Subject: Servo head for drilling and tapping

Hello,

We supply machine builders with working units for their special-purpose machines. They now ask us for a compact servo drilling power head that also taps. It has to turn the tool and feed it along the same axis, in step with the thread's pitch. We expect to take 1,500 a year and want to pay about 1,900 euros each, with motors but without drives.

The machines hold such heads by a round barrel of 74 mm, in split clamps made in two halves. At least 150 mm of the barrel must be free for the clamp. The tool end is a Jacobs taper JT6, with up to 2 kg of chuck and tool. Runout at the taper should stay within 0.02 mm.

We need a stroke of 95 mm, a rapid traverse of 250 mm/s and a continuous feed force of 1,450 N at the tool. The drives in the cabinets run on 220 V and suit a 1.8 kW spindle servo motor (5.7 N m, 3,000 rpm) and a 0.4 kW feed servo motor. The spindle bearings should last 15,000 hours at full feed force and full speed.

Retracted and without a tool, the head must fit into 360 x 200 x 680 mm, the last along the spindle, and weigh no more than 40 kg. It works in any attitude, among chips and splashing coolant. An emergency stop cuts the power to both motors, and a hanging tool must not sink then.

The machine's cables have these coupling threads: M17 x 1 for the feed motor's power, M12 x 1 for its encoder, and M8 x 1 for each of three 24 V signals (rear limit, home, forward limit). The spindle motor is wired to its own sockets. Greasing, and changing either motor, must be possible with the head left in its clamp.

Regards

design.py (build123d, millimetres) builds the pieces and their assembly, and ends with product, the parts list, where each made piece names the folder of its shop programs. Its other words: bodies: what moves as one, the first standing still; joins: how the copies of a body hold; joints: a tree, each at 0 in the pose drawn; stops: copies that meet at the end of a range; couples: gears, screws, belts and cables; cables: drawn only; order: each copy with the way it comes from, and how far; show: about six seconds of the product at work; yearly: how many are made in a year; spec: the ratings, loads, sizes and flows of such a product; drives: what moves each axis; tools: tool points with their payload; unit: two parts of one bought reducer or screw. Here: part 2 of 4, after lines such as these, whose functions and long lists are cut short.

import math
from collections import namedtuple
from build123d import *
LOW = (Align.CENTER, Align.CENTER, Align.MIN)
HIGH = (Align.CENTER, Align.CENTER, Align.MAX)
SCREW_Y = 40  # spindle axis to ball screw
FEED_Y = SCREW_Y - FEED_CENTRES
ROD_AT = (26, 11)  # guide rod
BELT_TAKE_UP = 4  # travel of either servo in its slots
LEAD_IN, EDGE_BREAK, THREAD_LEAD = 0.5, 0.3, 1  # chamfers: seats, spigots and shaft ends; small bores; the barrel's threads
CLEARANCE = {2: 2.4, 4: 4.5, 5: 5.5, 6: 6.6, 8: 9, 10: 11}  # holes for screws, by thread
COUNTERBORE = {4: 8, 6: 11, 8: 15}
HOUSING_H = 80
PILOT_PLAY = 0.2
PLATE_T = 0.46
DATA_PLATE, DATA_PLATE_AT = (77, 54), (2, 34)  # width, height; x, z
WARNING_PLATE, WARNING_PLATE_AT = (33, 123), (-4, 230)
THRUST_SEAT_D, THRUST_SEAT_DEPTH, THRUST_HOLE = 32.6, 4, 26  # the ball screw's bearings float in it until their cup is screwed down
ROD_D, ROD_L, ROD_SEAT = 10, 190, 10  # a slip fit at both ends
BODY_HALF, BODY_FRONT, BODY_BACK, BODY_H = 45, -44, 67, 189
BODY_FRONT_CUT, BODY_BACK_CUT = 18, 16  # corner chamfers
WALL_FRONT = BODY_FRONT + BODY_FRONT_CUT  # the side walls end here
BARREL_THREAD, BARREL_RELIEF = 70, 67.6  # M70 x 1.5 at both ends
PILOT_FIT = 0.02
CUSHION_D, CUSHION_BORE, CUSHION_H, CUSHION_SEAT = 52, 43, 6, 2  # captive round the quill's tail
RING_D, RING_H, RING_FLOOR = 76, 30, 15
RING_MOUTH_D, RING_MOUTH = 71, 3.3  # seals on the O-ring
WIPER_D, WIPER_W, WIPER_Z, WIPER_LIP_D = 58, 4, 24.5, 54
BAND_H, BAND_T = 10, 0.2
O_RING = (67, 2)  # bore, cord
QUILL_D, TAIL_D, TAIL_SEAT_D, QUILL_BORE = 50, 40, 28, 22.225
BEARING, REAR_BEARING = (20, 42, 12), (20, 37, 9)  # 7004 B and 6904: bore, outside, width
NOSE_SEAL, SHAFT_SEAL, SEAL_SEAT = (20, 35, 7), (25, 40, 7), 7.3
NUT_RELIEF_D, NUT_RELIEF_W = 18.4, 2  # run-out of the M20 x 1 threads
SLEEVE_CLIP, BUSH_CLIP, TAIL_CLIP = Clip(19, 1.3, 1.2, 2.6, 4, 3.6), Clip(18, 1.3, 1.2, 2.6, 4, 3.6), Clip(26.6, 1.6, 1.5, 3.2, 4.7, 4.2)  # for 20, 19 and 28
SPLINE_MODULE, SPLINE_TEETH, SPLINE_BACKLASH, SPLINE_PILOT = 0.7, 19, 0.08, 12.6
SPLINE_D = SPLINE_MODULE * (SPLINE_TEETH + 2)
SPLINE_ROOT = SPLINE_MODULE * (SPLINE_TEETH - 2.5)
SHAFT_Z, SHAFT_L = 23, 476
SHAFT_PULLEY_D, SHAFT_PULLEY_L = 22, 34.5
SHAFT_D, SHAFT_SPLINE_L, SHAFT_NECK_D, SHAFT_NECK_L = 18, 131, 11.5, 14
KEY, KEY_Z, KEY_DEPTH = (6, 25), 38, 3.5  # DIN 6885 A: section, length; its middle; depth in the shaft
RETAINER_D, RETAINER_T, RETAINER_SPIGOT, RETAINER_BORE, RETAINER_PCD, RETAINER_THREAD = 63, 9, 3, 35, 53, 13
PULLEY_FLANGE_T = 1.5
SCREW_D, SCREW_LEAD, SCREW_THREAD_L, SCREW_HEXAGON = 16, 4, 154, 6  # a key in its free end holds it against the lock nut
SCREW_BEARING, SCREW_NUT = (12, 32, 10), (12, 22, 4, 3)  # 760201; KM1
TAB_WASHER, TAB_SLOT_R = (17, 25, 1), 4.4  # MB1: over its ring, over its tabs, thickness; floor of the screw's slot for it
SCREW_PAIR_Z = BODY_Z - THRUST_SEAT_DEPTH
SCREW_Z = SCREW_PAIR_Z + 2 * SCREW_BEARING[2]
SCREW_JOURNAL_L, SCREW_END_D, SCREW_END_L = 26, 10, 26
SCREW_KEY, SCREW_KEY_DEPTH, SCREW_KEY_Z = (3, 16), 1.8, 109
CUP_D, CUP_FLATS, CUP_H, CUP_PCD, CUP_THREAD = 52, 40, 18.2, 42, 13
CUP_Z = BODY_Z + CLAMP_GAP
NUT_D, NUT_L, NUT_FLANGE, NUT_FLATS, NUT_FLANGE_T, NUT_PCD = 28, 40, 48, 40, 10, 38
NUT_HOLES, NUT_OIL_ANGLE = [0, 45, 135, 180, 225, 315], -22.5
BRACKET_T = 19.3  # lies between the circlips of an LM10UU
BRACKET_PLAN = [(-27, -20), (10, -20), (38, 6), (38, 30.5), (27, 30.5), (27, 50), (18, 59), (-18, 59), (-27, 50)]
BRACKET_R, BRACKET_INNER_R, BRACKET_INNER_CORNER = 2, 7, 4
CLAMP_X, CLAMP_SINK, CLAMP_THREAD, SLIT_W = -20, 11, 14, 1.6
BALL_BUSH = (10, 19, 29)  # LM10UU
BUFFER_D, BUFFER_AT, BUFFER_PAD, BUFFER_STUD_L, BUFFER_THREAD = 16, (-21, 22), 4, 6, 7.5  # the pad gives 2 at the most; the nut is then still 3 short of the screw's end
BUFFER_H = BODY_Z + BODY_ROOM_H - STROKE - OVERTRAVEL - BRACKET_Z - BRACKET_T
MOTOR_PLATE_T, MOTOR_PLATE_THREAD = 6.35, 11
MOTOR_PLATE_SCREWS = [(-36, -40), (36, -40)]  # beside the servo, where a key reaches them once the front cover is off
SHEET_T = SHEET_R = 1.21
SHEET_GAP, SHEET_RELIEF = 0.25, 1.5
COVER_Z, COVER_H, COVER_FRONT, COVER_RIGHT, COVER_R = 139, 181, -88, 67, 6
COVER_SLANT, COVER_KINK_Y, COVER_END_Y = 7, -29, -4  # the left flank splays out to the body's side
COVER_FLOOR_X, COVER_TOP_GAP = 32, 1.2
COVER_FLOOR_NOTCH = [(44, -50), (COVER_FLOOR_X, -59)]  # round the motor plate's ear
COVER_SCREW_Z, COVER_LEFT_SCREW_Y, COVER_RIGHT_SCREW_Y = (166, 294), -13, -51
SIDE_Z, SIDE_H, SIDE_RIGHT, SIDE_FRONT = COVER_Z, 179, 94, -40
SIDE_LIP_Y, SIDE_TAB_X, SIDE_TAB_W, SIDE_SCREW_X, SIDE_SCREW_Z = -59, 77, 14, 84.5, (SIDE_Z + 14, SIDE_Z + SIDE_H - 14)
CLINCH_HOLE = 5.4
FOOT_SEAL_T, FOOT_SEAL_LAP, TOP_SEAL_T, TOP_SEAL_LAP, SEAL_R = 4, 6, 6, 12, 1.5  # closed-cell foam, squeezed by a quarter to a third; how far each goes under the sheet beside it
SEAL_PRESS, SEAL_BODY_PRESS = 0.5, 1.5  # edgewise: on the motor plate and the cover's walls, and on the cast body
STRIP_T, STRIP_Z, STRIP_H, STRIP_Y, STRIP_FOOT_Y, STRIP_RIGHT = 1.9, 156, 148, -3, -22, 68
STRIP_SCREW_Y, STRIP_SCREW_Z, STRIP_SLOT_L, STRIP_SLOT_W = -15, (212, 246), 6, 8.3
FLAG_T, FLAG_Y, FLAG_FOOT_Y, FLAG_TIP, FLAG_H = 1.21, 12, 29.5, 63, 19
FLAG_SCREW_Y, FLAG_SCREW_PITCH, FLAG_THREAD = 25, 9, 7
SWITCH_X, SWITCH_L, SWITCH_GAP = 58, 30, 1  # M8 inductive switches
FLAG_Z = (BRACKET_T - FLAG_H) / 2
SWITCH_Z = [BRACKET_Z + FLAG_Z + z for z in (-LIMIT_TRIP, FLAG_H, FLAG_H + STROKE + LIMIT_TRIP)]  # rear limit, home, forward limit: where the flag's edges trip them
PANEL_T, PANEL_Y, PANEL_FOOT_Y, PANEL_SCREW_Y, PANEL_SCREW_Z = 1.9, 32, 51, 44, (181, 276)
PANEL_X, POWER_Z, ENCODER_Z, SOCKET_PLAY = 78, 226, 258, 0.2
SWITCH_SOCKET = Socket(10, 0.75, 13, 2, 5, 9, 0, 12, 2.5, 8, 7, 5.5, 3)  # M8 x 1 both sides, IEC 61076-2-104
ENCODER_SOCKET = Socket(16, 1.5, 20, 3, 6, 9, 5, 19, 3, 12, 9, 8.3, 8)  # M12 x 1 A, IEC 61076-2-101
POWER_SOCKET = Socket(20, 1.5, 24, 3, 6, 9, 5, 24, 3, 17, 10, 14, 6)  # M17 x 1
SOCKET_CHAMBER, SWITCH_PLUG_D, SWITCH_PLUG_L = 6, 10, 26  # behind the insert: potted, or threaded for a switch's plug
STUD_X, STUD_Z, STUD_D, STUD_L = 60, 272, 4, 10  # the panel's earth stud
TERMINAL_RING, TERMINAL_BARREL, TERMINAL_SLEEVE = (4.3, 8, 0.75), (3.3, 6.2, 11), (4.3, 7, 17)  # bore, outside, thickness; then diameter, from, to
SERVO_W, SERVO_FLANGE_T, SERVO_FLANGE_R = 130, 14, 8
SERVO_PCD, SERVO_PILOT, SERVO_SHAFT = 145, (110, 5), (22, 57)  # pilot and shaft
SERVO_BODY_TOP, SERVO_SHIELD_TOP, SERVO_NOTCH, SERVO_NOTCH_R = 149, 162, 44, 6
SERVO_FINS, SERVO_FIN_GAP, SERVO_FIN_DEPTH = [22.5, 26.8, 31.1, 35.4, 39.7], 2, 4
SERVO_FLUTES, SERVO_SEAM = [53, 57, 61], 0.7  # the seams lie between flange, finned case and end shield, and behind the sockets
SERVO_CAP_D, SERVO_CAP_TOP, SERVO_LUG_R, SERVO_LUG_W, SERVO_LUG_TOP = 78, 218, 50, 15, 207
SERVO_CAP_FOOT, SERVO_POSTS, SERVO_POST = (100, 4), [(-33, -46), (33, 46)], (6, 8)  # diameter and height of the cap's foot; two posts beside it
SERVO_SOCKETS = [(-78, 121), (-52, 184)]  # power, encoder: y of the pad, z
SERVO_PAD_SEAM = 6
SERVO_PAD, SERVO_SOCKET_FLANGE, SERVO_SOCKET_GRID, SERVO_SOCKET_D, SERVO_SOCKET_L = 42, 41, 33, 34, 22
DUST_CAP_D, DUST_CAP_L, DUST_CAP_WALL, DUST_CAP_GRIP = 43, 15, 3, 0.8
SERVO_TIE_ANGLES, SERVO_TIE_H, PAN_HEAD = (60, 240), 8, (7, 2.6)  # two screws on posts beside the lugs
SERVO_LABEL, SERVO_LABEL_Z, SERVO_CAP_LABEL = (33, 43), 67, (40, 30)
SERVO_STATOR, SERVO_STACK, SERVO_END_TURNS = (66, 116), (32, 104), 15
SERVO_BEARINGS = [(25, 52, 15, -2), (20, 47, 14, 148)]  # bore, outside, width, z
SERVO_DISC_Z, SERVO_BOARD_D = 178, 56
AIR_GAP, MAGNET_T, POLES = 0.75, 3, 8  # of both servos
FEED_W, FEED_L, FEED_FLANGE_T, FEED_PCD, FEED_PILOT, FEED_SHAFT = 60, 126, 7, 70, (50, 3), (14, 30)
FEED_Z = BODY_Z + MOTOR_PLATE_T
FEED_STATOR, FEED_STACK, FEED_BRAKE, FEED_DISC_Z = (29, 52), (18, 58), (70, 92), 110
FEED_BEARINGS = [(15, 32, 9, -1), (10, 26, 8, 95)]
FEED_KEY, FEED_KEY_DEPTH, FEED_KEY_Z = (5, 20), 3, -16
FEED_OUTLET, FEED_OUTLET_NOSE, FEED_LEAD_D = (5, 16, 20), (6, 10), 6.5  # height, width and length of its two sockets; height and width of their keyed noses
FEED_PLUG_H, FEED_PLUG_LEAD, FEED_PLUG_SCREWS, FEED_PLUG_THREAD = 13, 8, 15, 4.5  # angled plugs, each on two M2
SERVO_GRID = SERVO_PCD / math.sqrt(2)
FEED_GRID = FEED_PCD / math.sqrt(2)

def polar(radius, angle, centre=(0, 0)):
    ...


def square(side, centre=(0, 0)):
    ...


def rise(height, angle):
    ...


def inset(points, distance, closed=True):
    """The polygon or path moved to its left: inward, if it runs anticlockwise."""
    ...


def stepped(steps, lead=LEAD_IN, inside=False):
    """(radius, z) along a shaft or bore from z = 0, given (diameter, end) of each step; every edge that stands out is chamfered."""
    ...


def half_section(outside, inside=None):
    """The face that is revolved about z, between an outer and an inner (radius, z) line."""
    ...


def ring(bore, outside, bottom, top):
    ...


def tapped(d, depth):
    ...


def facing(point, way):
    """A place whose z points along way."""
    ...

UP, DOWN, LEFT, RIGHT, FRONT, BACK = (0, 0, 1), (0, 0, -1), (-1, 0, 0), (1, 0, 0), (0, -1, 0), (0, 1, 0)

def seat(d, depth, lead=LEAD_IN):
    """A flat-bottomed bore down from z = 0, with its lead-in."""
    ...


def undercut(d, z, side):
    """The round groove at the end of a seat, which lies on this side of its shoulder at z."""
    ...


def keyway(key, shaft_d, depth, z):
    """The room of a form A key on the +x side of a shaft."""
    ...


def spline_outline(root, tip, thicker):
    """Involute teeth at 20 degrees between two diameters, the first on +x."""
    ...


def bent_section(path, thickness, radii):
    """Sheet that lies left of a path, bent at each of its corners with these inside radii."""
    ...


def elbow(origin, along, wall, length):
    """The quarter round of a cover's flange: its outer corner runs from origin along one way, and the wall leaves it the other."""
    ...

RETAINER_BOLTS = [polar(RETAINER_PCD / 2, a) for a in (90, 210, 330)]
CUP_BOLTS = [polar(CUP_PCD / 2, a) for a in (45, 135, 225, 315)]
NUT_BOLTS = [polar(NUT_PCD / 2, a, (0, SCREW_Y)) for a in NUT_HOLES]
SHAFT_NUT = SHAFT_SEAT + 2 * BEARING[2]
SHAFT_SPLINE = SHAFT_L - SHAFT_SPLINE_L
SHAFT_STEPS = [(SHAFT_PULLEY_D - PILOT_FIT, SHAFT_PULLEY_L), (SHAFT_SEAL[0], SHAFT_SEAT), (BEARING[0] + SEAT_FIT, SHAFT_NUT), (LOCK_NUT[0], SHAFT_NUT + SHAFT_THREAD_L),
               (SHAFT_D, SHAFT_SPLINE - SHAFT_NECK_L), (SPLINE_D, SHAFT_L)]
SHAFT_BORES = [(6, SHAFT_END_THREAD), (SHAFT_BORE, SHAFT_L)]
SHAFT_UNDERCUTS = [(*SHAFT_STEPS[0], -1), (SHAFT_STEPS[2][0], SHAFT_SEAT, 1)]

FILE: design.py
def make_drive_shaft():
    with BuildPart() as shaft:
        revolve(half_section(stepped(SHAFT_STEPS), stepped(SHAFT_BORES, EDGE_BREAK, inside=True)), Axis.Z)
        add(ring(NUT_RELIEF_D, SHAFT_SEAL[0], SHAFT_NUT - NUT_RELIEF_W / 2, SHAFT_NUT + NUT_RELIEF_W / 2), mode=Mode.SUBTRACT)
        for place in SHAFT_UNDERCUTS:
            add(undercut(*place), mode=Mode.SUBTRACT)
        add(ring(SHAFT_NECK_D, SHAFT_D, SHAFT_SPLINE - SHAFT_NECK_L, SHAFT_SPLINE), mode=Mode.SUBTRACT)  # the hob runs out here
        with BuildSketch(Plane.XY.offset(SHAFT_SPLINE)):
            Circle(SHAFT_D / 2)
            Polygon(*spline_outline(SPLINE_ROOT, SPLINE_D + 0.1, -SPLINE_BACKLASH), align=None, mode=Mode.SUBTRACT)
        extrude(amount=SHAFT_SPLINE_L, mode=Mode.SUBTRACT)
        add(keyway(KEY, SHAFT_PULLEY_D, KEY_DEPTH, KEY_Z - SHAFT_Z), mode=Mode.SUBTRACT)
    return shaft.part


RETAINER_STEPS = [(RETAINER_D, RETAINER_T), (BEARING[1] - 0.05, RETAINER_T + RETAINER_SPIGOT)]
RETAINER_BORES = [(SHAFT_SEAL[1], SEAL_SEAT), (RETAINER_BORE, RETAINER_T + RETAINER_SPIGOT)]


def make_bearing_retainer():
    with BuildPart() as retainer:
        revolve(half_section(stepped(RETAINER_STEPS), stepped(RETAINER_BORES, EDGE_BREAK, inside=True)), Axis.Z)
        with Locations(*RETAINER_BOLTS):
            Hole(CLEARANCE[5] / 2)
    return retainer.part


CUP_STEPS = [(CUP_D, CUP_H)]
CUP_BORES = [(SCREW_BEARING[1], SCREW_Z - CUP_Z), (THRUST_HOLE, CUP_H)]


def make_bearing_cup():  # it has no spigot: the ball nut, at home, centres it before it is screwed down
    with BuildPart() as cup:
        revolve(half_section(stepped(CUP_STEPS), stepped(CUP_BORES, EDGE_BREAK, inside=True)), Axis.Z)
        Box(CUP_D, CUP_FLATS, CUP_H, align=LOW, mode=Mode.INTERSECT)
        with Locations(*[facing((x, y, 0), DOWN) for x, y in CUP_BOLTS]):
            add(tapped(4, CUP_THREAD), mode=Mode.SUBTRACT)
    return cup.part


# ================================================================ milled pieces
BRACKET_BORES = [((0, 0), TAIL_SEAT_D), ((0, SCREW_Y), NUT_D), (ROD_AT, BALL_BUSH[1])]
BRACKET_FRONT, BRACKET_RIGHT = BRACKET_PLAN[0][1], max(x for x, _ in BRACKET_PLAN)
BRACKET_RADII = [BRACKET_INNER_R if k == BRACKET_INNER_CORNER else BRACKET_R for k in range(len(BRACKET_PLAN))]
FLAG_SCREW_Z = [(BRACKET_T + k * FLAG_SCREW_PITCH) / 2 for k in (-1, 1)]


def make_nut_bracket():
    with BuildPart() as bracket:
        with BuildSketch() as plan:
            Polygon(*BRACKET_PLAN, align=None)
            for point, radius in zip(BRACKET_PLAN, BRACKET_RADII):
                fillet(plan.vertices().sort_by_distance((*point, 0))[0], radius)
        extrude(amount=BRACKET_T)
        for (x, y), d in BRACKET_BORES:
            with Locations(facing((x, y, 0), DOWN), (x, y, BRACKET_T)):
                add(seat(d, BRACKET_T, EDGE_BREAK), mode=Mode.SUBTRACT)
        with Locations(*NUT_BOLTS):
            Hole(5 / 2)
        with Locations((*BUFFER_AT, BRACKET_T)):
            add(tapped(4, BUFFER_THREAD), mode=Mode.SUBTRACT)
        with Locations((CLAMP_X, 0, 0)):  # the slit and its screw clamp the quill's tail
            Box(TAIL_SEAT_D / 2 + 2, SLIT_W, BRACKET_T, align=LOW, mode=Mode.SUBTRACT)
        with Locations(facing((CLAMP_X, BRACKET_FRONT, BRACKET_T / 2), FRONT)):
            CounterBoreHole(CLEARANCE[6] / 2, COUNTERBORE[6] / 2, CLAMP_SINK, -BRACKET_FRONT)
        with Locations(facing((CLAMP_X, 0, BRACKET_T / 2), FRONT)):
            add(tapped(6, CLAMP_THREAD), mode=Mode.SUBTRACT)
        with Locations(*[facing((BRACKET_RIGHT, FLAG_SCREW_Y, z), RIGHT) for z in FLAG_SCREW_Z]):
            add(tapped(4, FLAG_THREAD), mode=Mode.SUBTRACT)
    return bracket.part


# ================================================================ sheet and plate
EAR_X, EAR_ROOT, EAR_Y = 42, -2, (6.5, 21.5)  # from the feed servo's axis
MOTOR_PLATE_HALF = [(FEED_W / 2, -FEED_W / 2), (FEED_W / 2, EAR_ROOT), (EAR_X, EAR_Y[0]), (EAR_X, EAR_Y[1]), (FEED_W / 2, EAR_Y[1]), (FEED_W / 2, FEED_W / 2)]
MOTOR_PLATE_PLAN = MOTOR_PLATE_HALF + [(-x, y) for x, y in MOTOR_PLATE_HALF[::-1]]
MOTOR_PLATE_SLOTS = [(x, y - FEED_Y) for x, y in MOTOR_PLATE_SCREWS]
PLATE_R = 3


def make_motor_plate():
    with BuildPart() as plate:
        with BuildSketch() as plan:
            Polygon(*MOTOR_PLATE_PLAN, align=None)
            fillet(plan.vertices(), PLATE_R)
            Circle((FEED_PILOT[0] + PILOT_PLAY) / 2, mode=Mode.SUBTRACT)
            with Locations(*MOTOR_PLATE_SLOTS):
                SlotCenterToCenter(BELT_TAKE_UP, CLEARANCE[5], rotation=90, mode=Mode.SUBTRACT)
        extrude(amount=MOTOR_PLATE_T)
        with Locations(*square(FEED_GRID)):
            Hole(5 / 2)
    return plate.part


BEND = SHEET_R + SHEET_T  # from a corner to where its bend ends
COVER_LEFT = -BODY_HALF - SHEET_T
COVER_CORNER = COVER_LEFT + rise(COVER_KINK_Y - COVER_FRONT, COVER_SLANT)
COVER_PATH = [(COVER_LEFT, COVER_END_Y), (COVER_LEFT, COVER_KINK_Y), (COVER_CORNER, COVER_FRONT), (COVER_RIGHT, COVER_FRONT), (COVER_RIGHT, SIDE_FRONT - SHEET_GAP)]
COVER_WALL_H = COVER_H - SHEET_T - SHEET_GAP
COVER_HINGE = (-30, 58)  # the top is bent back between these x
COVER_FLOOR_Y = (-78, SIDE_FRONT - SHEET_GAP)  # and the floor between these y
EAVE = inset([(BODY_HALF, WALL_FRONT), (BODY_HALF - BODY_FRONT_CUT, BODY_FRONT), (BODY_FRONT_CUT - BODY_HALF, BODY_FRONT), (-BODY_HALF, WALL_FRONT)], COVER_TOP_GAP, closed=False)
COVER_TOP = [(COVER_CORNER + 2, COVER_FRONT + BEND), (COVER_RIGHT - 2, COVER_FRONT + BEND), (COVER_RIGHT, COVER_FRONT + COVER_R), (COVER_RIGHT, SIDE_FRONT), (EAVE[0][0], SIDE_FRONT), *EAVE,
             (COVER_CORNER - 0.5, COVER_FRONT + COVER_R)]
COVER_FLOOR = [(COVER_FLOOR_X, COVER_FRONT + SHEET_T + SHEET_GAP), (COVER_RIGHT - COVER_R, COVER_FRONT + SHEET_T + SHEET_GAP), (COVER_RIGHT - BEND, COVER_FRONT + COVER_R),
               (COVER_RIGHT - BEND, COVER_FLOOR_Y[1]), (COVER_FLOOR_NOTCH[0][0], COVER_FLOOR_Y[1]), *COVER_FLOOR_NOTCH]
RELIEF_DEPTH = BEND + SHEET_T / 2


def make_front_cover():
    with BuildPart() as cover:
        extrude(bent_section(COVER_PATH, SHEET_T, [SHEET_R, COVER_R, COVER_R]), amount=COVER_WALL_H)
        with Locations((COVER_HINGE[0], COVER_FRONT, COVER_H)):  # the top, with a relief at each end of its bend in place of welded corners
            Box(COVER_HINGE[1] - COVER_HINGE[0], BEND, BEND, align=(Align.MIN, Align.MIN, Align.MAX), mode=Mode.SUBTRACT)
        with Locations((COVER_HINGE[0] - SHEET_RELIEF / 2, COVER_FRONT, COVER_H), (COVER_HINGE[1] + SHEET_RELIEF / 2, COVER_FRONT, COVER_H)):
            Box(SHEET_RELIEF, 2 * BEND, RELIEF_DEPTH, align=HIGH, mode=Mode.SUBTRACT)
        add(elbow((COVER_HINGE[0], COVER_FRONT, COVER_H), RIGHT, DOWN, COVER_HINGE[1] - COVER_HINGE[0]))
        with BuildSketch(Plane.XY.offset(COVER_H - SHEET_T)):
            Polygon(*COVER_TOP, align=None)
        extrude(amount=SHEET_T)
        with Locations((COVER_RIGHT, COVER_FLOOR_Y[0], 0)):  # the floor, beside the neck
            Box(BEND, COVER_FLOOR_Y[1] - COVER_FLOOR_Y[0], BEND, align=(Align.MAX, Align.MIN, Align.MIN), mode=Mode.SUBTRACT)
            Box(BEND, SHEET_RELIEF, RELIEF_DEPTH, align=(Align.MAX, Align.MAX, Align.MIN), mode=Mode.SUBTRACT)
        add(elbow((COVER_RIGHT, COVER_FLOOR_Y[1], 0), FRONT, UP, COVER_FLOOR_Y[1] - COVER_FLOOR_Y[0]))
        with BuildSketch():
            Polygon(*COVER_FLOOR, align=None)
        extrude(amount=SHEET_T)
        for z in COVER_SCREW_Z:
            with Locations(facing((COVER_LEFT, COVER_LEFT_SCREW_Y, z - COVER_Z), LEFT), facing((COVER_RIGHT, COVER_RIGHT_SCREW_Y, z - COVER_Z), RIGHT)):
                Hole(CLEARANCE[4] / 2, BEND)
    return cover.part


SIDE_LIP_X = COVER_RIGHT - 2 * SHEET_T
SIDE_PATH = [(SIDE_LIP_X + SHEET_T, SIDE_LIP_Y), (SIDE_LIP_X + SHEET_T, SIDE_FRONT), (SIDE_RIGHT, SIDE_FRONT), (SIDE_RIGHT, PANEL_Y - SHEET_GAP)]
SIDE_FLAP = (SIDE_FRONT + BEND, PANEL_Y - SHEET_GAP)  # top and floor are bent in between these y
SIDE_FLAP_PLAN = [(SIDE_RIGHT - BEND, SIDE_FLAP[0]), (SIDE_RIGHT - BEND - SHEET_RELIEF, SIDE_FLAP[0]), (SIDE_RIGHT - BEND - SHEET_RELIEF, SIDE_FRONT + SHEET_T + SHEET_GAP),
                  (SIDE_LIP_X - SHEET_GAP, SIDE_FRONT + SHEET_T + SHEET_GAP), (SIDE_LIP_X - SHEET_GAP, SIDE_FRONT), (BODY_HALF + SHEET_GAP, SIDE_FRONT),
                  (BODY_HALF + SHEET_GAP, SIDE_FLAP[1]), (SIDE_RIGHT - BEND, SIDE_FLAP[1])]


def make_side_cover():
    width = SIDE_FLAP[1] - SIDE_FLAP[0]
    with BuildPart() as cover:
        extrude(bent_section(SIDE_PATH, SHEET_T, [SHEET_R] * 2), amount=SIDE_H)
        with Locations((SIDE_RIGHT, 0, 0), (SIDE_RIGHT, 0, SIDE_H)):
            Box(2 * BEND, 2 * SIDE_RIGHT, 2 * BEND, mode=Mode.SUBTRACT)
        with Locations((SIDE_LIP_X, SIDE_FRONT, 0), (SIDE_LIP_X, SIDE_FRONT, SIDE_H)):  # the lip passes the front cover's floor
            with Locations((0, SIDE_LIP_Y - SIDE_FRONT)):
                Box(2 * (BEND + SHEET_RELIEF), 2 * (SIDE_FRONT - SIDE_LIP_Y + BEND), 2 * BEND, mode=Mode.SUBTRACT)
        add(elbow((SIDE_RIGHT, SIDE_FLAP[1], 0), FRONT, UP, width))
        add(elbow((SIDE_RIGHT, SIDE_FLAP[0], SIDE_H), BACK, DOWN, width))
        with BuildSketch(Plane.XY, Plane.XY.offset(SIDE_H - SHEET_T)):
            Polygon(*SIDE_FLAP_PLAN[::-1], align=None)
        extrude(amount=SHEET_T)
        for z in SIDE_SCREW_Z:  # two tabs lie on the socket panel, and pass the leads when the cover slides off to the front
            with Locations((SIDE_RIGHT, PANEL_Y, z - SIDE_Z)):
                Box(2 * BEND, 2 * BEND, SIDE_TAB_W, mode=Mode.SUBTRACT)
                with Locations(*[(0, 0, side * (SIDE_TAB_W + SHEET_RELIEF) / 2) for side in (-1, 1)]):
                    Box(2 * BEND, 2 * RELIEF_DEPTH, SHEET_RELIEF, mode=Mode.SUBTRACT)
                with Locations((-BEND, 0)):
                    Box(SIDE_RIGHT - BEND - SIDE_TAB_X, SHEET_T, SIDE_TAB_W, align=(Align.MAX, Align.MAX, Align.CENTER))
            add(elbow((SIDE_RIGHT, PANEL_Y, z - SIDE_Z + SIDE_TAB_W / 2), DOWN, FRONT, SIDE_TAB_W))
        with Locations(*[facing((SIDE_LIP_X, COVER_RIGHT_SCREW_Y, z - SIDE_Z), LEFT) for z in COVER_SCREW_Z], *[facing((SIDE_SCREW_X, PANEL_Y, z - SIDE_Z), BACK) for z in SIDE_SCREW_Z]):
            Hole(CLINCH_HOLE / 2, BEND)
    return cover.part


PLATE_SIDE = [(x, y + FEED_Y) for x, y in MOTOR_PLATE_HALF[:-1]] + [(FEED_W / 2, WALL_FRONT)]
PLATE_EDGE = inset([(-x, y) for x, y in PLATE_SIDE[::-1]] + PLATE_SIDE, SEAL_PRESS, closed=False)
FLOOR_EDGE = [(COVER_FLOOR_X + FOOT_SEAL_LAP, COVER_FLOOR_NOTCH[1][1] - FOOT_SEAL_LAP), (BODY_HALF + FOOT_SEAL_LAP, COVER_FLOOR_NOTCH[0][1] - FOOT_SEAL_LAP), (BODY_HALF + FOOT_SEAL_LAP, WALL_FRONT)]
FOOT_SEAL_PLAN = [*inset([(COVER_LEFT, WALL_FRONT), (COVER_LEFT, FEED_Y), (COVER_CORNER, COVER_FRONT), (FLOOR_EDGE[0][0], COVER_FRONT)], SHEET_GAP, closed=False),
                  *FLOOR_EDGE, *PLATE_EDGE[::-1]]
FOOT_SEAL_RADII = [COVER_R if k == 2 else SEAL_R for k in range(len(FOOT_SEAL_PLAN))]
TOP_SEAL_END = SIDE_FRONT + TOP_SEAL_LAP
WALL_EDGE = [(COVER_LEFT + SHEET_T + rise(COVER_KINK_Y - TOP_SEAL_END, COVER_SLANT), TOP_SEAL_END), (COVER_CORNER + SHEET_T, COVER_FRONT + SHEET_T), (COVER_RIGHT - SHEET_T, COVER_FRONT + SHEET_T),
             (COVER_RIGHT - SHEET_T, SIDE_LIP_Y - 2 * SHEET_T), (SIDE_LIP_X, SIDE_LIP_Y), (SIDE_LIP_X, TOP_SEAL_END)]
EAVE_EDGE = [(BODY_HALF + TOP_SEAL_END - WALL_FRONT, TOP_SEAL_END), (BODY_HALF - BODY_FRONT_CUT, BODY_FRONT)]
TOP_SEAL_PLAN = inset(WALL_EDGE, -SEAL_PRESS, closed=False) + inset(EAVE_EDGE + [(-x, y) for x, y in EAVE_EDGE[::-1]], -SEAL_BODY_PRESS, closed=False)
TOP_SEAL_RADII = [COVER_R - SHEET_T if k in (1, 2) else SEAL_R for k in range(len(TOP_SEAL_PLAN))]


def foam(plan, radii, thickness):
    with BuildPart() as pad:
        with BuildSketch() as outline:
            Polygon(*plan, align=None)
            for point, radius in zip(plan, radii):
                fillet(outline.vertices().sort_by_distance((*point, 0))[0], radius)
        extrude(amount=thickness)
    return pad.part


def make_foot_seal():  # on the neck's deck, round the motor plate: the covers' lower edges and floors press on it
    return foam(FOOT_SEAL_PLAN, FOOT_SEAL_RADII, FOOT_SEAL_T)


def make_top_seal():  # under the front cover's top: it shuts the seams, the reliefs and the gap to the body
    return foam(TOP_SEAL_PLAN, TOP_SEAL_RADII, TOP_SEAL_T)


PANEL_BACK = PANEL_Y + PANEL_T
PANEL_PATH = [(SIDE_RIGHT, PANEL_BACK), (BODY_HALF + PANEL_T, PANEL_BACK), (BODY_HALF + PANEL_T, PANEL_FOOT_Y)]
PANEL_HOLES = [(PANEL_X, POWER_Z, POWER_SOCKET.thread + SOCKET_PLAY), (PANEL_X, ENCODER_Z, ENCODER_SOCKET.thread + SOCKET_PLAY), *[(PANEL_X, z, SWITCH_SOCKET.thread + SOCKET_PLAY) for z in SWITCH_Z],
               (STUD_X, STUD_Z, STUD_D), *[(SIDE_SCREW_X, z, CLEARANCE[4]) for z in SIDE_SCREW_Z]]


def make_socket_panel():
    with BuildPart() as panel:
        extrude(bent_section(PANEL_PATH, PANEL_T, [PANEL_T]), amount=SIDE_H)
        for x, z, d in PANEL_HOLES:
            with Locations(facing((x, PANEL_BACK, z - SIDE_Z), BACK)):
                Hole(d / 2, PANEL_T)
        with Locations(*[facing((BODY_HALF, PANEL_SCREW_Y, z - SIDE_Z), LEFT) for z in PANEL_SCREW_Z]):
            Hole(CLEARANCE[4] / 2, PANEL_T)
    return panel.part


STRIP_PATH = [(STRIP_RIGHT, STRIP_Y), (BODY_HALF, STRIP_Y), (BODY_HALF, STRIP_FOOT_Y)]


def make_switch_strip():
    with BuildPart() as strip:
        extrude(bent_section(STRIP_PATH, STRIP_T, [STRIP_T]), amount=STRIP_H)
        with BuildSketch(Plane.XZ.offset(-STRIP_Y)):
            with Locations(*[(SWITCH_X, z - STRIP_Z) for z in SWITCH_Z]):
                SlotCenterToCenter(STRIP_SLOT_L, STRIP_SLOT_W, rotation=90)
        extrude(amount=STRIP_T, mode=Mode.SUBTRACT)
        with Locations(*[facing((BODY_HALF, STRIP_SCREW_Y, z - STRIP_Z), LEFT) for z in STRIP_SCREW_Z]):
            Hole(CLEARANCE[4] / 2, STRIP_T)
    return strip.part


FLAG_PATH = [(BRACKET_RIGHT, FLAG_FOOT_Y), (BRACKET_RIGHT, FLAG_Y), (FLAG_TIP, FLAG_Y)]


def make_flag():
    with BuildPart() as flag:
        extrude(bent_section(FLAG_PATH, FLAG_T, [FLAG_T]), amount=FLAG_H)
        with Locations(*[facing((BRACKET_RIGHT, FLAG_SCREW_Y, z - FLAG_Z), LEFT) for z in FLAG_SCREW_Z]):
            Hole(CLEARANCE[4] / 2, FLAG_T)
    return flag.part


SIGN_R = 1


def make_data_plate():
    with BuildPart() as plate:
        with BuildSketch():
            RectangleRounded(*DATA_PLATE, SIGN_R)
        extrude(amount=PLATE_T)
    return plate.part


def make_warning_plate():
    with BuildPart() as plate:
        with BuildSketch():
            RectangleRounded(*WARNING_PLATE, SIGN_R)
        extrude(amount=PLATE_T)
    return plate.part


# ================================================================ bought: spindle servo, on its flange face
def servo_section(fins, less=0):
    half = SERVO_W / 2
    with BuildSketch() as section:
        Rectangle(SERVO_W - 2 * less, SERVO_W - 2 * less)
        with PolarLocations(0, 4):
            with Locations((SERVO_NOTCH - less, SERVO_NOTCH - less)):
                RectangleRounded(half, half, SERVO_NOTCH_R + less, align=(Align.MIN, Align.MIN), mode=Mode.SUBTRACT)
            if fins:
                with Locations(*[(side * x, half) for x in SERVO_FINS for side in (-1, 1)]):
                    Rectangle(SERVO_FIN_GAP, 2 * SERVO_FIN_DEPTH, mode=Mode.SUBTRACT)
                with Locations(*[(x, side * SERVO_NOTCH) for x in SERVO_FLUTES for side in (-1, 1)]):
                    Rectangle(SERVO_FIN_GAP / 2, SERVO_FIN_GAP, mode=Mode.SUBTRACT)
    return section.sketch


def make_spindle_servo_frame():
    with BuildPart() as frame:
        with BuildSketch():
            RectangleRounded(SERVO_W, SERVO_W, SERVO_FLANGE_R)
            with Locations(*square(SERVO_GRID)):  # ordered with 8.5 mm holes, tapped M10, in place of the plain 9 mm ones
                Circle(10 / 2, mode=Mode.SUBTRACT)
        extrude(amount=SERVO_FLANGE_T)
        Cylinder(SERVO_PILOT[0] / 2, SERVO_PILOT[1], align=HIGH)
        chamfer(frame.edges().sort_by(Axis.Z)[0], LEAD_IN)
        extrude(Plane.XY.offset(SERVO_FLANGE_T + SERVO_SEAM) * servo_section(True), amount=SERVO_BODY_TOP - SERVO_FLANGE_T - 2 * SERVO_SEAM)
        for z in (SERVO_FLANGE_T, SERVO_BODY_TOP - SERVO_SEAM):
            extrude(Plane.XY.offset(z) * servo_section(True, SERVO_SEAM), amount=SERVO_SEAM)
        extrude(Plane.XY.offset(SERVO_BODY_TOP) * servo_section(False), amount=SERVO_SHIELD_TOP - SERVO_BODY_TOP)
        chamfer(frame.faces().sort_by(Axis.Z)[-1].edges(), 1)
        with Locations((0, 0, SERVO_SHIELD_TOP)):  # the encoder's cap, with its four screw lugs
            Cylinder(SERVO_CAP_D / 2, SERVO_CAP_TOP - SERVO_SHIELD_TOP, align=LOW)
        fillet(frame.faces().sort_by(Axis.Z)[-1].edges(), 1.5)
        add(ring(0, SERVO_CAP_FOOT[0], SERVO_SHIELD_TOP, SERVO_SHIELD_TOP + SERVO_CAP_FOOT[1]))
        with Locations(*SERVO_POSTS):
            add(ring(0, SERVO_POST[0], SERVO_SHIELD_TOP, SERVO_SHIELD_TOP + SERVO_POST[1]))
        with BuildSketch(Plane.XY.offset(SERVO_SHIELD_TOP)):
            with PolarLocations(SERVO_LUG_R / 2, 4, 45):
                RectangleRounded(SERVO_LUG_R, SERVO_LUG_W, 4)
        extrude(amount=SERVO_LUG_TOP - SERVO_SHIELD_TOP)
        with Locations(*[(*polar(SERVO_LUG_R, a), SERVO_SHIELD_TOP) for a in SERVO_TIE_ANGLES]):
            Cylinder(PAN_HEAD[0] / 2, SERVO_TIE_H, align=LOW)
        for y, z in SERVO_SOCKETS:
            with Locations((0, y + SERVO_PAD_SEAM, z)):
                Box(SERVO_PAD, -y - SERVO_PAD_SEAM - SERVO_CAP_D / 4, SERVO_PAD + 2, align=(Align.CENTER, Align.MIN, Align.CENTER))
            for less, depth in ((0, SERVO_PAD_SEAM - SERVO_SEAM), (SERVO_SEAM, SERVO_PAD_SEAM)):
                with BuildSketch(Plane.XZ.offset(-y)):
                    with Locations((0, z)):
                        RectangleRounded(SERVO_PAD - 2 * less, SERVO_PAD - 2 * less, 3)
                extrude(amount=-depth)
        add(ring(0, SERVO_STATOR[1], SERVO_FLANGE_T, SERVO_BODY_TOP - 1), mode=Mode.SUBTRACT)  # the inside
        add(ring(0, SERVO_CAP_D - 6, SERVO_SHIELD_TOP + 2, SERVO_CAP_TOP - 3), mode=Mode.SUBTRACT)
        add(ring(0, SERVO_BEARINGS[0][0] + 1, -SERVO_PILOT[1], SERVO_CAP_TOP - 3), mode=Mode.SUBTRACT)
        for _, outside, width, z in SERVO_BEARINGS:
            add(ring(0, outside, z, min(z + width + 1, SERVO_SHIELD_TOP)), mode=Mode.SUBTRACT)
        for y, z in SERVO_SOCKETS:
            with Locations(facing((0, y, z), FRONT)):
                Hole(SERVO_SOCKET_D / 2 - 4, -y - SERVO_CAP_D / 4)
    return frame.part


def stator_stack(bore, outside, bottom, top, slots):
    with BuildPart() as stack:
        with BuildSketch(Plane.XY.offset(bottom)):
            Circle(outside / 2)
            Circle(bore / 2, mode=Mode.SUBTRACT)
            add(slot_section(bore, outside, slots), mode=Mode.SUBTRACT)
        extrude(amount=top - bottom)
    return stack.part


def slot_section(bore, outside, slots):
    depth = (outside - bore) / 2
    with BuildSketch() as section:
        with PolarLocations(bore / 2 + 0.4 * depth, slots):
            Rectangle(0.6 * depth, 1.8 * bore / slots)
    return section.sketch


def windings(bore, outside, bottom, top, slots, end_turns):
    depth = (outside - bore) / 2
    with BuildPart() as copper:
        extrude(Plane.XY.offset(bottom) * slot_section(bore, outside, slots), amount=top - bottom)
        for z in (bottom - end_turns, top):
            add(ring(bore + 0.1 * depth, outside - 0.4 * depth, z, z + end_turns))
    return copper.part


def make_spindle_servo_stator():
    return stator_stack(*SERVO_STATOR, *SERVO_STACK, 12)


def make_spindle_servo_windings():
    return windings(*SERVO_STATOR, *SERVO_STACK, 12, SERVO_END_TURNS)


def make_servo_bearings(bearings):
    with BuildPart() as pair:
        for bore, outside, width, z in bearings:
            add(ring(bore + 0.06, outside, z, z + width))
    return pair.part


def make_encoder_board(d, shaft, floor, disc):
    with BuildPart() as board:
        add(ring(shaft + 2, d, disc + 3, disc + 4.6))
        with PolarLocations(d / 2 - 3, 3):
            add(ring(0, 4, floor, disc + 3))
        with PolarLocations(d / 3, 3, 60):
            with Locations((0, 0, disc + 4.6)):
                Box(d / 6, d / 6, 1.5, align=LOW)
    return board.part


def servo_rotor(shaft, bearings, bore, stack, disc_z, disc_d):
    (front, _, front_w, front_z), (rear, _, rear_w, rear_z) = bearings
    steps = [(shaft[0] - PILOT_FIT, front_z - 5), (front, front_z + front_w), (front + 5, stack[0]), (bore - 2 * (AIR_GAP + MAGNET_T), stack[1]), (rear + 5, rear_z), (rear, rear_z + rear_w), (8, disc_z), (disc_d, disc_z + 1.5), (8, disc_z + 7)]
    with BuildPart() as rotor:
        revolve(half_section([(r, z - shaft[1]) for r, z in stepped([(d, z + shaft[1]) for d, z in steps], 0.4)]), Axis.Z)
    return rotor.part


def make_magnets(bore, stack):
    with BuildPart() as magnets:
        with BuildSketch(Plane.XY.offset(stack[0] + 1)):
            Circle(bore / 2 - AIR_GAP)
            Circle(bore / 2 - AIR_GAP - MAGNET_T, mode=Mode.SUBTRACT)
            with PolarLocations(bore / 2, POLES):
                Rectangle(4 * MAGNET_T, bore / 16, mode=Mode.SUBTRACT)
        extrude(amount=stack[1] - stack[0] - 2)
    return magnets.part


def make_spindle_servo_rotor():
    with BuildPart() as rotor:
        add(servo_rotor(SERVO_SHAFT, SERVO_BEARINGS, SERVO_STATOR[0], SERVO_STACK, SERVO_DISC_Z, 42))
        add(keyway(KEY, SERVO_SHAFT[0], KEY_DEPTH, KEY_Z - HOUSING_H), mode=Mode.SUBTRACT)
    return rotor.part


def make_spindle_servo_sockets():
    with BuildPart() as sockets:
        for (y, z), pins in zip(SERVO_SOCKETS, (4, 15)):
            face = Plane(origin=(0, y, z), x_dir=RIGHT, z_dir=FRONT)
            with BuildSketch(face):
                RectangleRounded(SERVO_SOCKET_FLANGE, SERVO_SOCKET_FLANGE, 3)
            extrude(amount=3)
            with Locations(face):
                add(ring(SERVO_SOCKET_D - 5, SERVO_SOCKET_D, 3, SERVO_SOCKET_L))
                with PolarLocations(10 if pins > 4 else 7, pins):
                    add(ring(0, 1.5 if pins > 4 else 3, 3, SERVO_SOCKET_L - 4))
    return sockets.part

def make_spindle_servo_screws():
    with BuildPart() as heads:
        for y, z in SERVO_SOCKETS:
            with Locations(Plane(origin=(0, y - 3, z), x_dir=RIGHT, z_dir=FRONT)):
                with Locations(*square(SERVO_SOCKET_GRID)):
                    add(pan_head(*PAN_HEAD))
        with Locations(*[(*polar(SERVO_LUG_R, a), SERVO_SHIELD_TOP + SERVO_TIE_H) for a in SERVO_TIE_ANGLES]):
            add(pan_head(*PAN_HEAD))
    return heads.part


def pan_head(d, height):
    with BuildPart() as head:
        Cylinder(d / 2, height, align=LOW)
        fillet(head.edges().sort_by(Axis.Z)[-1], 0.6 * height)
        with Locations(Location((0, 0, height)), Location((0, 0, height), (0, 0, 90))):
            Box(d / 2, d / 9, height, mode=Mode.SUBTRACT)
    return head.part


def make_spindle_servo_label():
    with BuildPart() as label:
        with BuildSketch(Plane.XZ.offset(SERVO_W / 2)):
            with Locations((0, SERVO_LABEL_Z)):
                RectangleRounded(*SERVO_LABEL, 2.5)
        extrude(amount=BAND_T)
        with BuildSketch(Plane.XY.offset(SERVO_CAP_TOP)):
            RectangleRounded(*SERVO_CAP_LABEL, 2.5)
        extrude(amount=BAND_T)
    return label.part


def make_dust_cap():
    """Pushed over a socket, whose mouth is at z = 0; a tab to pull it by, and the loop of its tether."""
    with BuildPart() as cap:
        with Locations((0, 0, DUST_CAP_WALL)):
            Cylinder(DUST_CAP_D / 2, DUST_CAP_WALL, align=HIGH)
            Cylinder(SERVO_SOCKET_D / 2 + 2, DUST_CAP_L, align=HIGH)
        fillet(cap.faces().sort_by(Axis.Z)[-1].edges(), 1)
        Cylinder((SERVO_SOCKET_D - DUST_CAP_GRIP) / 2, DUST_CAP_L, align=HIGH, mode=Mode.SUBTRACT)
        add(ring(0.66 * DUST_CAP_D, 0.72 * DUST_CAP_D, DUST_CAP_WALL - 0.8, DUST_CAP_WALL), mode=Mode.SUBTRACT)
        with BuildSketch():
            with Locations((-DUST_CAP_D / 2 - 1, 0)):
                SlotOverall(14, 10)
        extrude(amount=2)
        with BuildSketch(Plane.XZ):
            with Locations((DUST_CAP_D / 2 - 3, 2 - 7)):
                SlotOverall(20, 14)
                SlotOverall(17, 11, mode=Mode.SUBTRACT)
            Rectangle(SERVO_SOCKET_D + 2, 2 * DUST_CAP_L, mode=Mode.SUBTRACT)
        extrude(amount=3, both=True)
    return cap.part


# ================================================================ bought: feed servo, on its flange face
FEED_PLUG_HOLES = [(0, -FEED_PLUG_SCREWS / 2), (0, FEED_PLUG_SCREWS / 2)]
POWER_KEY, ENCODER_KEY = 1, -1


def outlet(x, y, z):
    """A place on the feed servo's right side, whose x points to the back."""
    return Location(Plane(origin=(x, y, z), x_dir=BACK, z_dir=RIGHT))


def outlet_nose(key):
    """The corner on this side is cut off, so that neither plug fits the other's socket."""
    with BuildPart() as nose:
        with BuildSketch() as plan:
            Rectangle(FEED_OUTLET_NOSE[1], FEED_OUTLET_NOSE[1])
            chamfer(plan.vertices().sort_by_distance((1, key, 0))[0], 2)
        extrude(amount=FEED_OUTLET_NOSE[0])
    return nose.part


def make_feed_plug(key):
    """It bears on the socket at z = 0, and its lead leaves along +x."""
    with BuildPart() as plug:
        Box(*FEED_OUTLET[1:], FEED_PLUG_H, align=LOW)
        fillet(plug.edges().filter_by(Axis.Z), 2)
        add(outlet_nose(key), mode=Mode.SUBTRACT)
        with Locations(*FEED_PLUG_HOLES):
            Hole(CLEARANCE[2] / 2)
    return plug.part


def make_feed_servo_frame():
    with BuildPart() as frame:
        with BuildSketch():
            RectangleRounded(FEED_W, FEED_W, 4)
            with Locations(*square(FEED_GRID)):
                Circle(CLEARANCE[5] / 2, mode=Mode.SUBTRACT)
        extrude(amount=FEED_FLANGE_T)
        Cylinder(FEED_PILOT[0] / 2, FEED_PILOT[1], align=HIGH)
        chamfer(frame.edges().sort_by(Axis.Z)[0], LEAD_IN)
        with BuildSketch(Plane.XY.offset(FEED_FLANGE_T)):
            Rectangle(FEED_W, FEED_W)
            with Locations(*square(FEED_W)):
                RectangleRounded(22, 22, 5.5, mode=Mode.SUBTRACT)
        extrude(amount=FEED_L - FEED_FLANGE_T)
        for z, key in ((POWER_Z, POWER_KEY), (ENCODER_Z, ENCODER_KEY)):  # its two sockets
            with Locations(outlet(FEED_W / 2 + FEED_OUTLET[0], 0, z - FEED_Z)):
                Box(*FEED_OUTLET[1:], FEED_OUTLET[0], align=HIGH)
                add(outlet_nose(key))
                with Locations(*FEED_PLUG_HOLES):
                    Cylinder(2 / 2, FEED_PLUG_THREAD, align=HIGH, mode=Mode.SUBTRACT)
        add(ring(0, FEED_STATOR[1], FEED_BEARINGS[0][3] + FEED_BEARINGS[0][2], FEED_BEARINGS[1][3]), mode=Mode.SUBTRACT)
        add(ring(0, FEED_STATOR[1], FEED_DISC_Z - 5, FEED_L - 3), mode=Mode.SUBTRACT)
        add(ring(0, FEED_BEARINGS[0][0] + 1, -FEED_PILOT[1], FEED_DISC_Z), mode=Mode.SUBTRACT)
        for _, outside, width, z in FEED_BEARINGS:
            add(ring(0, outside, z, z + width), mode=Mode.SUBTRACT)
    return frame.part


def make_feed_servo_stator():
    return stator_stack(*FEED_STATOR, *FEED_STACK, 12)


def make_feed_servo_windings():
    return windings(*FEED_STATOR, *FEED_STACK, 12, 8)


def make_feed_servo_brake():
    with BuildPart() as brake:
        add(ring(FEED_BEARINGS[1][0] + 7, FEED_STATOR[1], *FEED_BRAKE))
        for z in (FEED_BRAKE[0] + 3, FEED_BRAKE[0] + 7):  # pressure plate, disc, armature and magnet
            add(ring(FEED_STATOR[1] - 8, FEED_STATOR[1], z, z + 1), mode=Mode.SUBTRACT)
    return brake.part


def make_feed_servo_rotor():
    with BuildPart() as rotor:
        add(servo_rotor(FEED_SHAFT, FEED_BEARINGS, FEED_STATOR[0], FEED_STACK, FEED_DISC_Z, 28))
        add(keyway(FEED_KEY, FEED_SHAFT[0], FEED_KEY_DEPTH, FEED_KEY_Z), mode=Mode.SUBTRACT)
    return rotor.part


# ================================================================ bought: drive parts
def pitch_radius(profile, teeth):
    return teeth * profile.pitch / (2 * math.pi)


def pulley_length(width, hub):
    return hub[1] + width + 2 + 2 * PULLEY_FLANGE_T


def make_pulley(profile, teeth, width, hub, bore, key, key_height, set_screw, flanged=True):
    """Hub end on z = 0; keyway and first groove on +x; set screws on +x and +y. The servos' pulleys have no flanges, so that a slackened belt slides on."""
    mouth, floor, depth, corner = profile.groove
    r, length, flange = pitch_radius(profile, teeth) - profile.land, pulley_length(width, hub), PULLEY_FLANGE_T if flanged else 0
    with BuildSketch() as groove:
        Polygon((0.3, mouth / 2), (-depth, floor / 2), (-depth, -floor / 2), (0.3, -mouth / 2), align=None)
        fillet(groove.vertices().sort_by(Axis.X)[:2], corner)
    with BuildPart() as pulley:
        with BuildSketch(Plane.XY.offset(hub[1] + flange)):
            Circle(r)
            with PolarLocations(r, teeth):
                add(groove.sketch, mode=Mode.SUBTRACT)
        extrude(amount=length - hub[1] - 2 * flange)
        if flanged:
            with Locations((0, 0, hub[1]), (0, 0, length - flange)):
                Cylinder(r + 2.2, flange, align=LOW)
        Cylinder(hub[0] / 2, hub[1], align=LOW)
        revolve(half_section(stepped([(bore, length)], 0.3, inside=True)), Axis.Z, mode=Mode.SUBTRACT)
        Box(bore / 2 + key_height + 0.2, key[0], length, align=(Align.MIN, Align.CENTER, Align.MIN), mode=Mode.SUBTRACT)
        with Locations(facing((0, 0, hub[1] / 2), RIGHT), facing((0, 0, hub[1] / 2), BACK)):
            Cylinder(set_screw / 2, hub[0], align=LOW, mode=Mode.SUBTRACT)
    return pulley.part


def make_belt(profile, teeth, width, centres, phase=0):
    """Round two pulleys with these teeth, at the origin and at x = centres; its width is centred on z = 0, and its first tooth lies phase pitches from -x."""
    first, second = [pitch_radius(profile, n) for n in teeth]
    wrap = math.acos((first - second) / centres)  # from +x to where the span leaves the pulleys
    arc, span = first * (math.pi - wrap), centres * math.sin(wrap)
    half = arc + span + second * wrap
    count = round(2 * half / profile.pitch)

    def spot(s, out):
        s = math.remainder(s, 2 * half)
        if abs(s) < arc:
            x, y = polar(first + out, 180 - math.degrees(abs(s) / first))
        elif abs(s) < arc + span:
            x, y = polar(abs(s) - arc, math.degrees(wrap) - 90, polar(first + out, math.degrees(wrap)))
        else:
            x, y = polar(second + out, math.degrees((half - abs(s)) / second), (centres, 0))
        return x, math.copysign(y, s)

    tooth = [(-u, v) for u, v in profile.tooth[::-1]] + profile.tooth
    with BuildPart() as belt:
        with BuildSketch():
            with BuildLine():
                ends = [spot(s, profile.back) for s in (-arc, arc, arc + span, -arc - span)]
                ThreePointArc(ends[0], spot(0, profile.back), ends[1])
                Line(ends[1], ends[2])
                ThreePointArc(ends[2], spot(half, profile.back), ends[3])
                Line(ends[3], ends[0])
            make_face()
            Polygon(*[spot((k + phase) * 2 * half / count + u, -profile.land - v) for k in range(count) for u, v in tooth][::-1], align=None, mode=Mode.SUBTRACT)
        extrude(amount=width / 2, both=True)
    return belt.part


def make_ball_screw():
    foot = SCREW_JOURNAL_L + SCREW_END_L
    steps = [(SCREW_END_D - PILOT_FIT, SCREW_END_L), (SCREW_BEARING[0], foot), (SCREW_D, foot + SCREW_THREAD_L)]
    with BuildPart() as screw:
        revolve(half_section([(r, z - foot) for r, z in stepped(steps, 0.4)]), Axis.Z)
        add(keyway(SCREW_KEY, SCREW_END_D, SCREW_KEY_DEPTH, SCREW_KEY_Z - SCREW_Z), mode=Mode.SUBTRACT)
        with Locations((-TAB_SLOT_R, 0, -foot)):  # for the tab washer
            Box(SCREW_D, SCREW_NUT[3], SCREW_PAIR_Z - SCREW_Z + foot + LEAD_IN, align=(Align.MAX, Align.CENTER, Align.MIN), mode=Mode.SUBTRACT)
        with BuildSketch(Plane.XY.offset(SCREW_THREAD_L)):
            RegularPolygon(SCREW_HEXAGON / 2, 6, major_radius=False)
        extrude(amount=-SCREW_HEXAGON, mode=Mode.SUBTRACT)
    return screw.part


def make_ball_nut():
    with BuildPart() as nut:
        Cylinder(NUT_FLANGE / 2, NUT_FLANGE_T, align=HIGH)
        Box(NUT_FLANGE, NUT_FLATS, NUT_FLANGE_T, align=HIGH, mode=Mode.INTERSECT)
        Cylinder((NUT_D - PILOT_FIT) / 2, NUT_L - NUT_FLANGE_T, align=LOW)
        chamfer(nut.edges().sort_by(Axis.Z)[-1], 0.8)
        Hole(SCREW_D / 2 + 0.2)
        with Locations(*[polar(NUT_PCD / 2, a) for a in NUT_HOLES]):
            Hole(CLEARANCE[5] / 2)
        with Locations(facing((*polar(NUT_FLANGE / 2, NUT_OIL_ANGLE), -NUT_FLANGE_T / 2), (*polar(1, NUT_OIL_ANGLE), 0))):
            Hole(6 / 2, 7)
            Hole(3 / 2, NUT_FLANGE / 2)
    return nut.part


def make_guide_rod():
    with BuildPart() as rod:
        revolve(half_section(stepped([(ROD_D, ROD_L)], 1)), Axis.Z)
    return rod.part


def make_ball_bush():
    bore, outside, length = BALL_BUSH
    with BuildPart() as bush:
        revolve(half_section(stepped([(outside, length)], 0.4), stepped([(bore + 0.04, length)], inside=True)), Axis.Z)
        for z in ((length - BRACKET_T) / 2 - BUSH_CLIP.groove_w, (length + BRACKET_T) / 2):
            add(ring(BUSH_CLIP.groove, outside + 1, z, z + BUSH_CLIP.groove_w), mode=Mode.SUBTRACT)
    return bush.part


def bearing_sizes(size):
    """Ball circle and ball diameter."""
    return (size[0] + size[1]) / 2, 0.28 * (size[1] - size[0])


def make_inner_ring(size):
    circle, ball = bearing_sizes(size)
    with BuildPart() as inner:
        revolve(half_section(stepped([(circle - 0.7 * ball, size[2])], 0), stepped([(size[0], size[2])], 0.3, inside=True)), Axis.Z)
        with Locations((0, 0, size[2] / 2)):
            Torus(circle / 2, ball / 2 + 0.03, mode=Mode.SUBTRACT)
    return inner.part


def make_outer_ring(size):
    circle, ball = bearing_sizes(size)
    with BuildPart() as outer:
        revolve(half_section(stepped([(size[1], size[2])], 0.3), stepped([(circle + 0.7 * ball, size[2])], 0, inside=True)), Axis.Z)
        with Locations((0, 0, size[2] / 2)):
            Torus(circle / 2, ball / 2)
    return outer.part


def make_lock_nut(size):
    """Its bearing face, which meets the inner ring only, is on z = 0."""
    thread, outside, height, slot = size
    with BuildPart() as nut:
        revolve(half_section([(0.64 * thread, 0), (outside / 2, 1.5), (outside / 2, height)], [(thread / 2, 0), (thread / 2, height)]), Axis.Z)
        with PolarLocations(outside / 2, 4):
            Box(4, slot, height, align=LOW, mode=Mode.SUBTRACT)
    return nut.part


def make_tab_washer():
    """It lies on the inner ring at z = 0. Its inner tab, on -x, sits in the screw's slot, and one outer tab is bent into the nut's; the other tabs are left off."""
    (outside, tabs, thickness), (bore, nut, height, slot) = TAB_WASHER, SCREW_NUT
    with BuildPart() as washer:
        with BuildSketch():
            Circle(outside / 2)
            Rectangle(nut / 2, slot - 0.1, align=(Align.MIN, Align.CENTER))
            Circle(bore / 2 + 0.05, mode=Mode.SUBTRACT)
            with Locations((-TAB_SLOT_R - 0.1, 0)):
                Rectangle(2, slot - 0.1, align=(Align.MAX, Align.CENTER))
        extrude(amount=thickness)
        with Locations((nut / 2, 0, thickness)):
            Box(thickness, slot - 0.1, (tabs - nut) / 2 + thickness, align=(Align.MAX, Align.CENTER, Align.MIN))
    return washer.part


def make_lip_seal(size, dust_lip=False):
    """The air side is on z = 0."""
    r, room, w = size[0] / 2, (size[1] - size[0]) / 2, size[2]
    case = [(0.93, 0), (1, 0.1), (1, 0.9), (0.93, 1), (0.76, 1), (0.72, 0.95), (0.72, 0.28)]
    lip = [(0.3, 0.28), (0.25, 0.42), (0.3, 0.56), (0.4, 0.66), (0.36, 0.88), (0.3, 0.95), (0.23, 0.95), (0, 0.72), (0.2, 0.28), (0.22, 0)]
    dust = [(0.25, 0.02), (0.25, 0.2), (0, 0.1), (0, 0.04)]
    with BuildPart() as seal:
        with BuildSketch(Plane.XZ):
            Polygon(*[(r + a * room, b * w) for a, b in case], *[(r + a * w, b * w) for a, b in lip], align=None)
            if dust_lip:  # type AS, against chips and coolant
                Polygon(*[(r + a * w, b * w) for a, b in dust], align=None)
        revolve(axis=Axis.Z)
    return seal.part


def make_wiper():
    """Its inner lip faces the grease, which so has to go down the front bush."""
    r, top = QUILL_D / 2, RING_H - WIPER_Z
    with BuildPart() as wiper:
        with BuildSketch(Plane.XZ):
            Polygon((r - 0.1, 0.3), (r + 0.9, 0), (r + 1.5, 1.6), (r + 2.1, 1.6), (r + 2.7, 0), (WIPER_D / 2, 0), (WIPER_D / 2, WIPER_W),
                    (r + 1.8, WIPER_W), (r + 0.6, top + 0.5), (r - 0.1, top + 0.5), (r + 0.6, WIPER_W - 1), align=None)
        revolve(axis=Axis.Z)
    return wiper.part


def make_o_ring():
    with BuildPart() as o_ring:
        Torus((BARREL_RELIEF + RING_MOUTH_D) / 4, O_RING[1] / 2)
    return o_ring.part


def make_cushion():
    with BuildPart() as cushion:
        revolve(half_section(stepped([(CUSHION_D + 0.2, CUSHION_H)]), stepped([(CUSHION_BORE, CUSHION_H)], inside=True)), Axis.Z)
    return cushion.part


def make_buffer():
    with BuildPart() as buffer:
        add(ring(0, BUFFER_D, BUFFER_H - BUFFER_PAD, BUFFER_H))
        chamfer(buffer.edges().sort_by(Axis.Z)[-1], 1)
    return buffer.part


def make_buffer_stud():
    with BuildPart() as stud:
        add(ring(0, 4, -BUFFER_STUD_L, 0))
        chamfer(stud.edges().sort_by(Axis.Z)[0], LEAD_IN)
        add(ring(0, BUFFER_D, 0, BUFFER_H - BUFFER_PAD))
    return stud.part


def make_arrow_band():
    return ring(RING_D, RING_D + 2 * BAND_T, LEAD_IN, BAND_H)


def make_key(key):
    """DIN 6885 A: its underside is on z = 0, its length along x."""
    with BuildPart() as bar:
        with BuildSketch():
            SlotOverall(key[1], key[0])
        extrude(amount=key[0])
        chamfer(bar.faces().filter_by(Axis.Z).edges(), 0.3 if key[0] > 4 else 0.2)
    return bar.part


def make_circlip(size):
    """DIN 471, sprung into its groove."""
    inner, width, lug, gap, hole = size.groove / 2, size.width, size.lug, size.gap, 2
    across = (gap + lug) / 2
    with BuildPart() as clip:
        with BuildSketch() as flat:
            with Locations((0, 0.2 * width)):
                Circle(inner + 0.8 * width)
            with Locations((-across, -0.6 * inner), (across, -0.6 * inner)):
                Rectangle(lug, inner + lug, align=(Align.CENTER, Align.MAX))
            Circle(inner + lug, mode=Mode.INTERSECT)
            Circle(inner, mode=Mode.SUBTRACT)
            Rectangle(gap, inner + 2 * lug, align=(Align.CENTER, Align.MAX), mode=Mode.SUBTRACT)
            fillet(flat.vertices(), 0.15 * width)
            down = math.sqrt((inner + lug - hole) ** 2 - across**2)
            with Locations((-across, -down), (across, -down)):
                Circle(hole / 2, mode=Mode.SUBTRACT)
        extrude(amount=size.t)
    return clip.part


def make_funnel_nipple(shank, length, height, hexagon):
    """DIN 3405, for a pointed nozzle: the head's underside is on z = 0."""
    with BuildPart() as nipple:
        with BuildSketch():
            if hexagon:
                RegularPolygon(7 / 2, 6, major_radius=False, rotation=30)
            else:
                Circle(8 / 2)
        extrude(amount=height)
        revolve(half_section([(shank / 2 - 0.6, -length), (shank / 2, 0.6 - length), (shank / 2, 0)]), Axis.Z)
        with Locations((0, 0, height)):
            Cone(0.9, 3, 1, align=HIGH, mode=Mode.SUBTRACT)
        add(ring(0, 2.5, -length, -1), mode=Mode.SUBTRACT)
    return nipple.part


# ================================================================ bought: switches and sockets
def make_switch():
    """The sensing face is on z = 0."""
    with BuildPart() as switch:
        revolve(half_section([(3.5, -SWITCH_L), (4, 0.5 - SWITCH_L), (4, -0.5), (3.5, 0)]), Axis.Z)
    return switch.part


def make_socket_shell(size):
    """The flange bears on the inside of the panel, at z = 0; the cable's nut screws on the nose."""
    with BuildPart() as shell:
        add(ring(size.bore, size.thread, -size.tail, size.neck))
        add(ring(size.bore, size.flange, -size.flange_t, 0))
        add(ring(size.bore, size.coupling, size.neck, size.neck + size.nose))
        add(ring(0, size.coupling, -size.tail, SOCKET_CHAMBER - size.tail), mode=Mode.SUBTRACT)
    return shell.part


def make_socket_insert(size):
    """With pins, so that the live side, the cable's plug, has the shrouded contacts; where it is sold with a lead, its back is potted."""
    with BuildPart() as insert:
        add(ring(0, size.bore, SOCKET_CHAMBER - size.tail, size.neck))
        with PolarLocations(0.29 * size.bore, size.contacts):
            add(ring(0, 0.11 * size.bore, size.neck, size.neck + size.nose - 1.5))
        with Locations((0, 0.42 * size.bore, size.neck)):  # the key
            Box(0.12 * size.bore, 0.12 * size.bore, size.nose - 1, align=LOW)
        if size.boot:
            add(ring(0, size.coupling, -size.tail - size.boot, SOCKET_CHAMBER - size.tail))
    return insert.part


def make_switch_plug():
    """Moulded on a switch's lead; its thread goes into the back of a socket, from z = 0."""
    steps = [(SWITCH_PLUG_D / 2, 6), (SWITCH_PLUG_D - 1, SWITCH_PLUG_L - 8), (SWITCH_PLUG_D, SWITCH_PLUG_L), (SWITCH_SOCKET.coupling, SWITCH_PLUG_L + SOCKET_CHAMBER - 0.5)]
    with BuildPart() as plug:
        revolve(half_section([(r, z - SWITCH_PLUG_L) for r, z in stepped(steps, 0.4)]), Axis.Z)
    return plug.part


def make_socket_nut(size):
    return make_hex_nut(size.thread, size.nut, size.nut_t)


def make_ring_terminal():
    """The ring lies on z = 0, and the wire leaves along +x."""
    (bore, outside, thickness), (barrel, start, end) = TERMINAL_RING, TERMINAL_BARREL
    with BuildPart() as terminal:
        with BuildSketch():
            Circle(outside / 2)
            Rectangle(start + 0.6, 0.85 * barrel, align=(Align.MIN, Align.CENTER))
            Circle(bore / 2, mode=Mode.SUBTRACT)
        extrude(amount=thickness)
        with Locations(facing((0, 0, barrel / 2), RIGHT)):
            add(ring(barrel - 2 * thickness, barrel, start, end))
    return terminal.part


def make_terminal_sleeve():
    with BuildPart() as sleeve:
        with Locations(facing((0, 0, TERMINAL_BARREL[0] / 2), RIGHT)):
            add(ring(TERMINAL_BARREL[0] + 0.06, *TERMINAL_SLEEVE))
    return sleeve.part
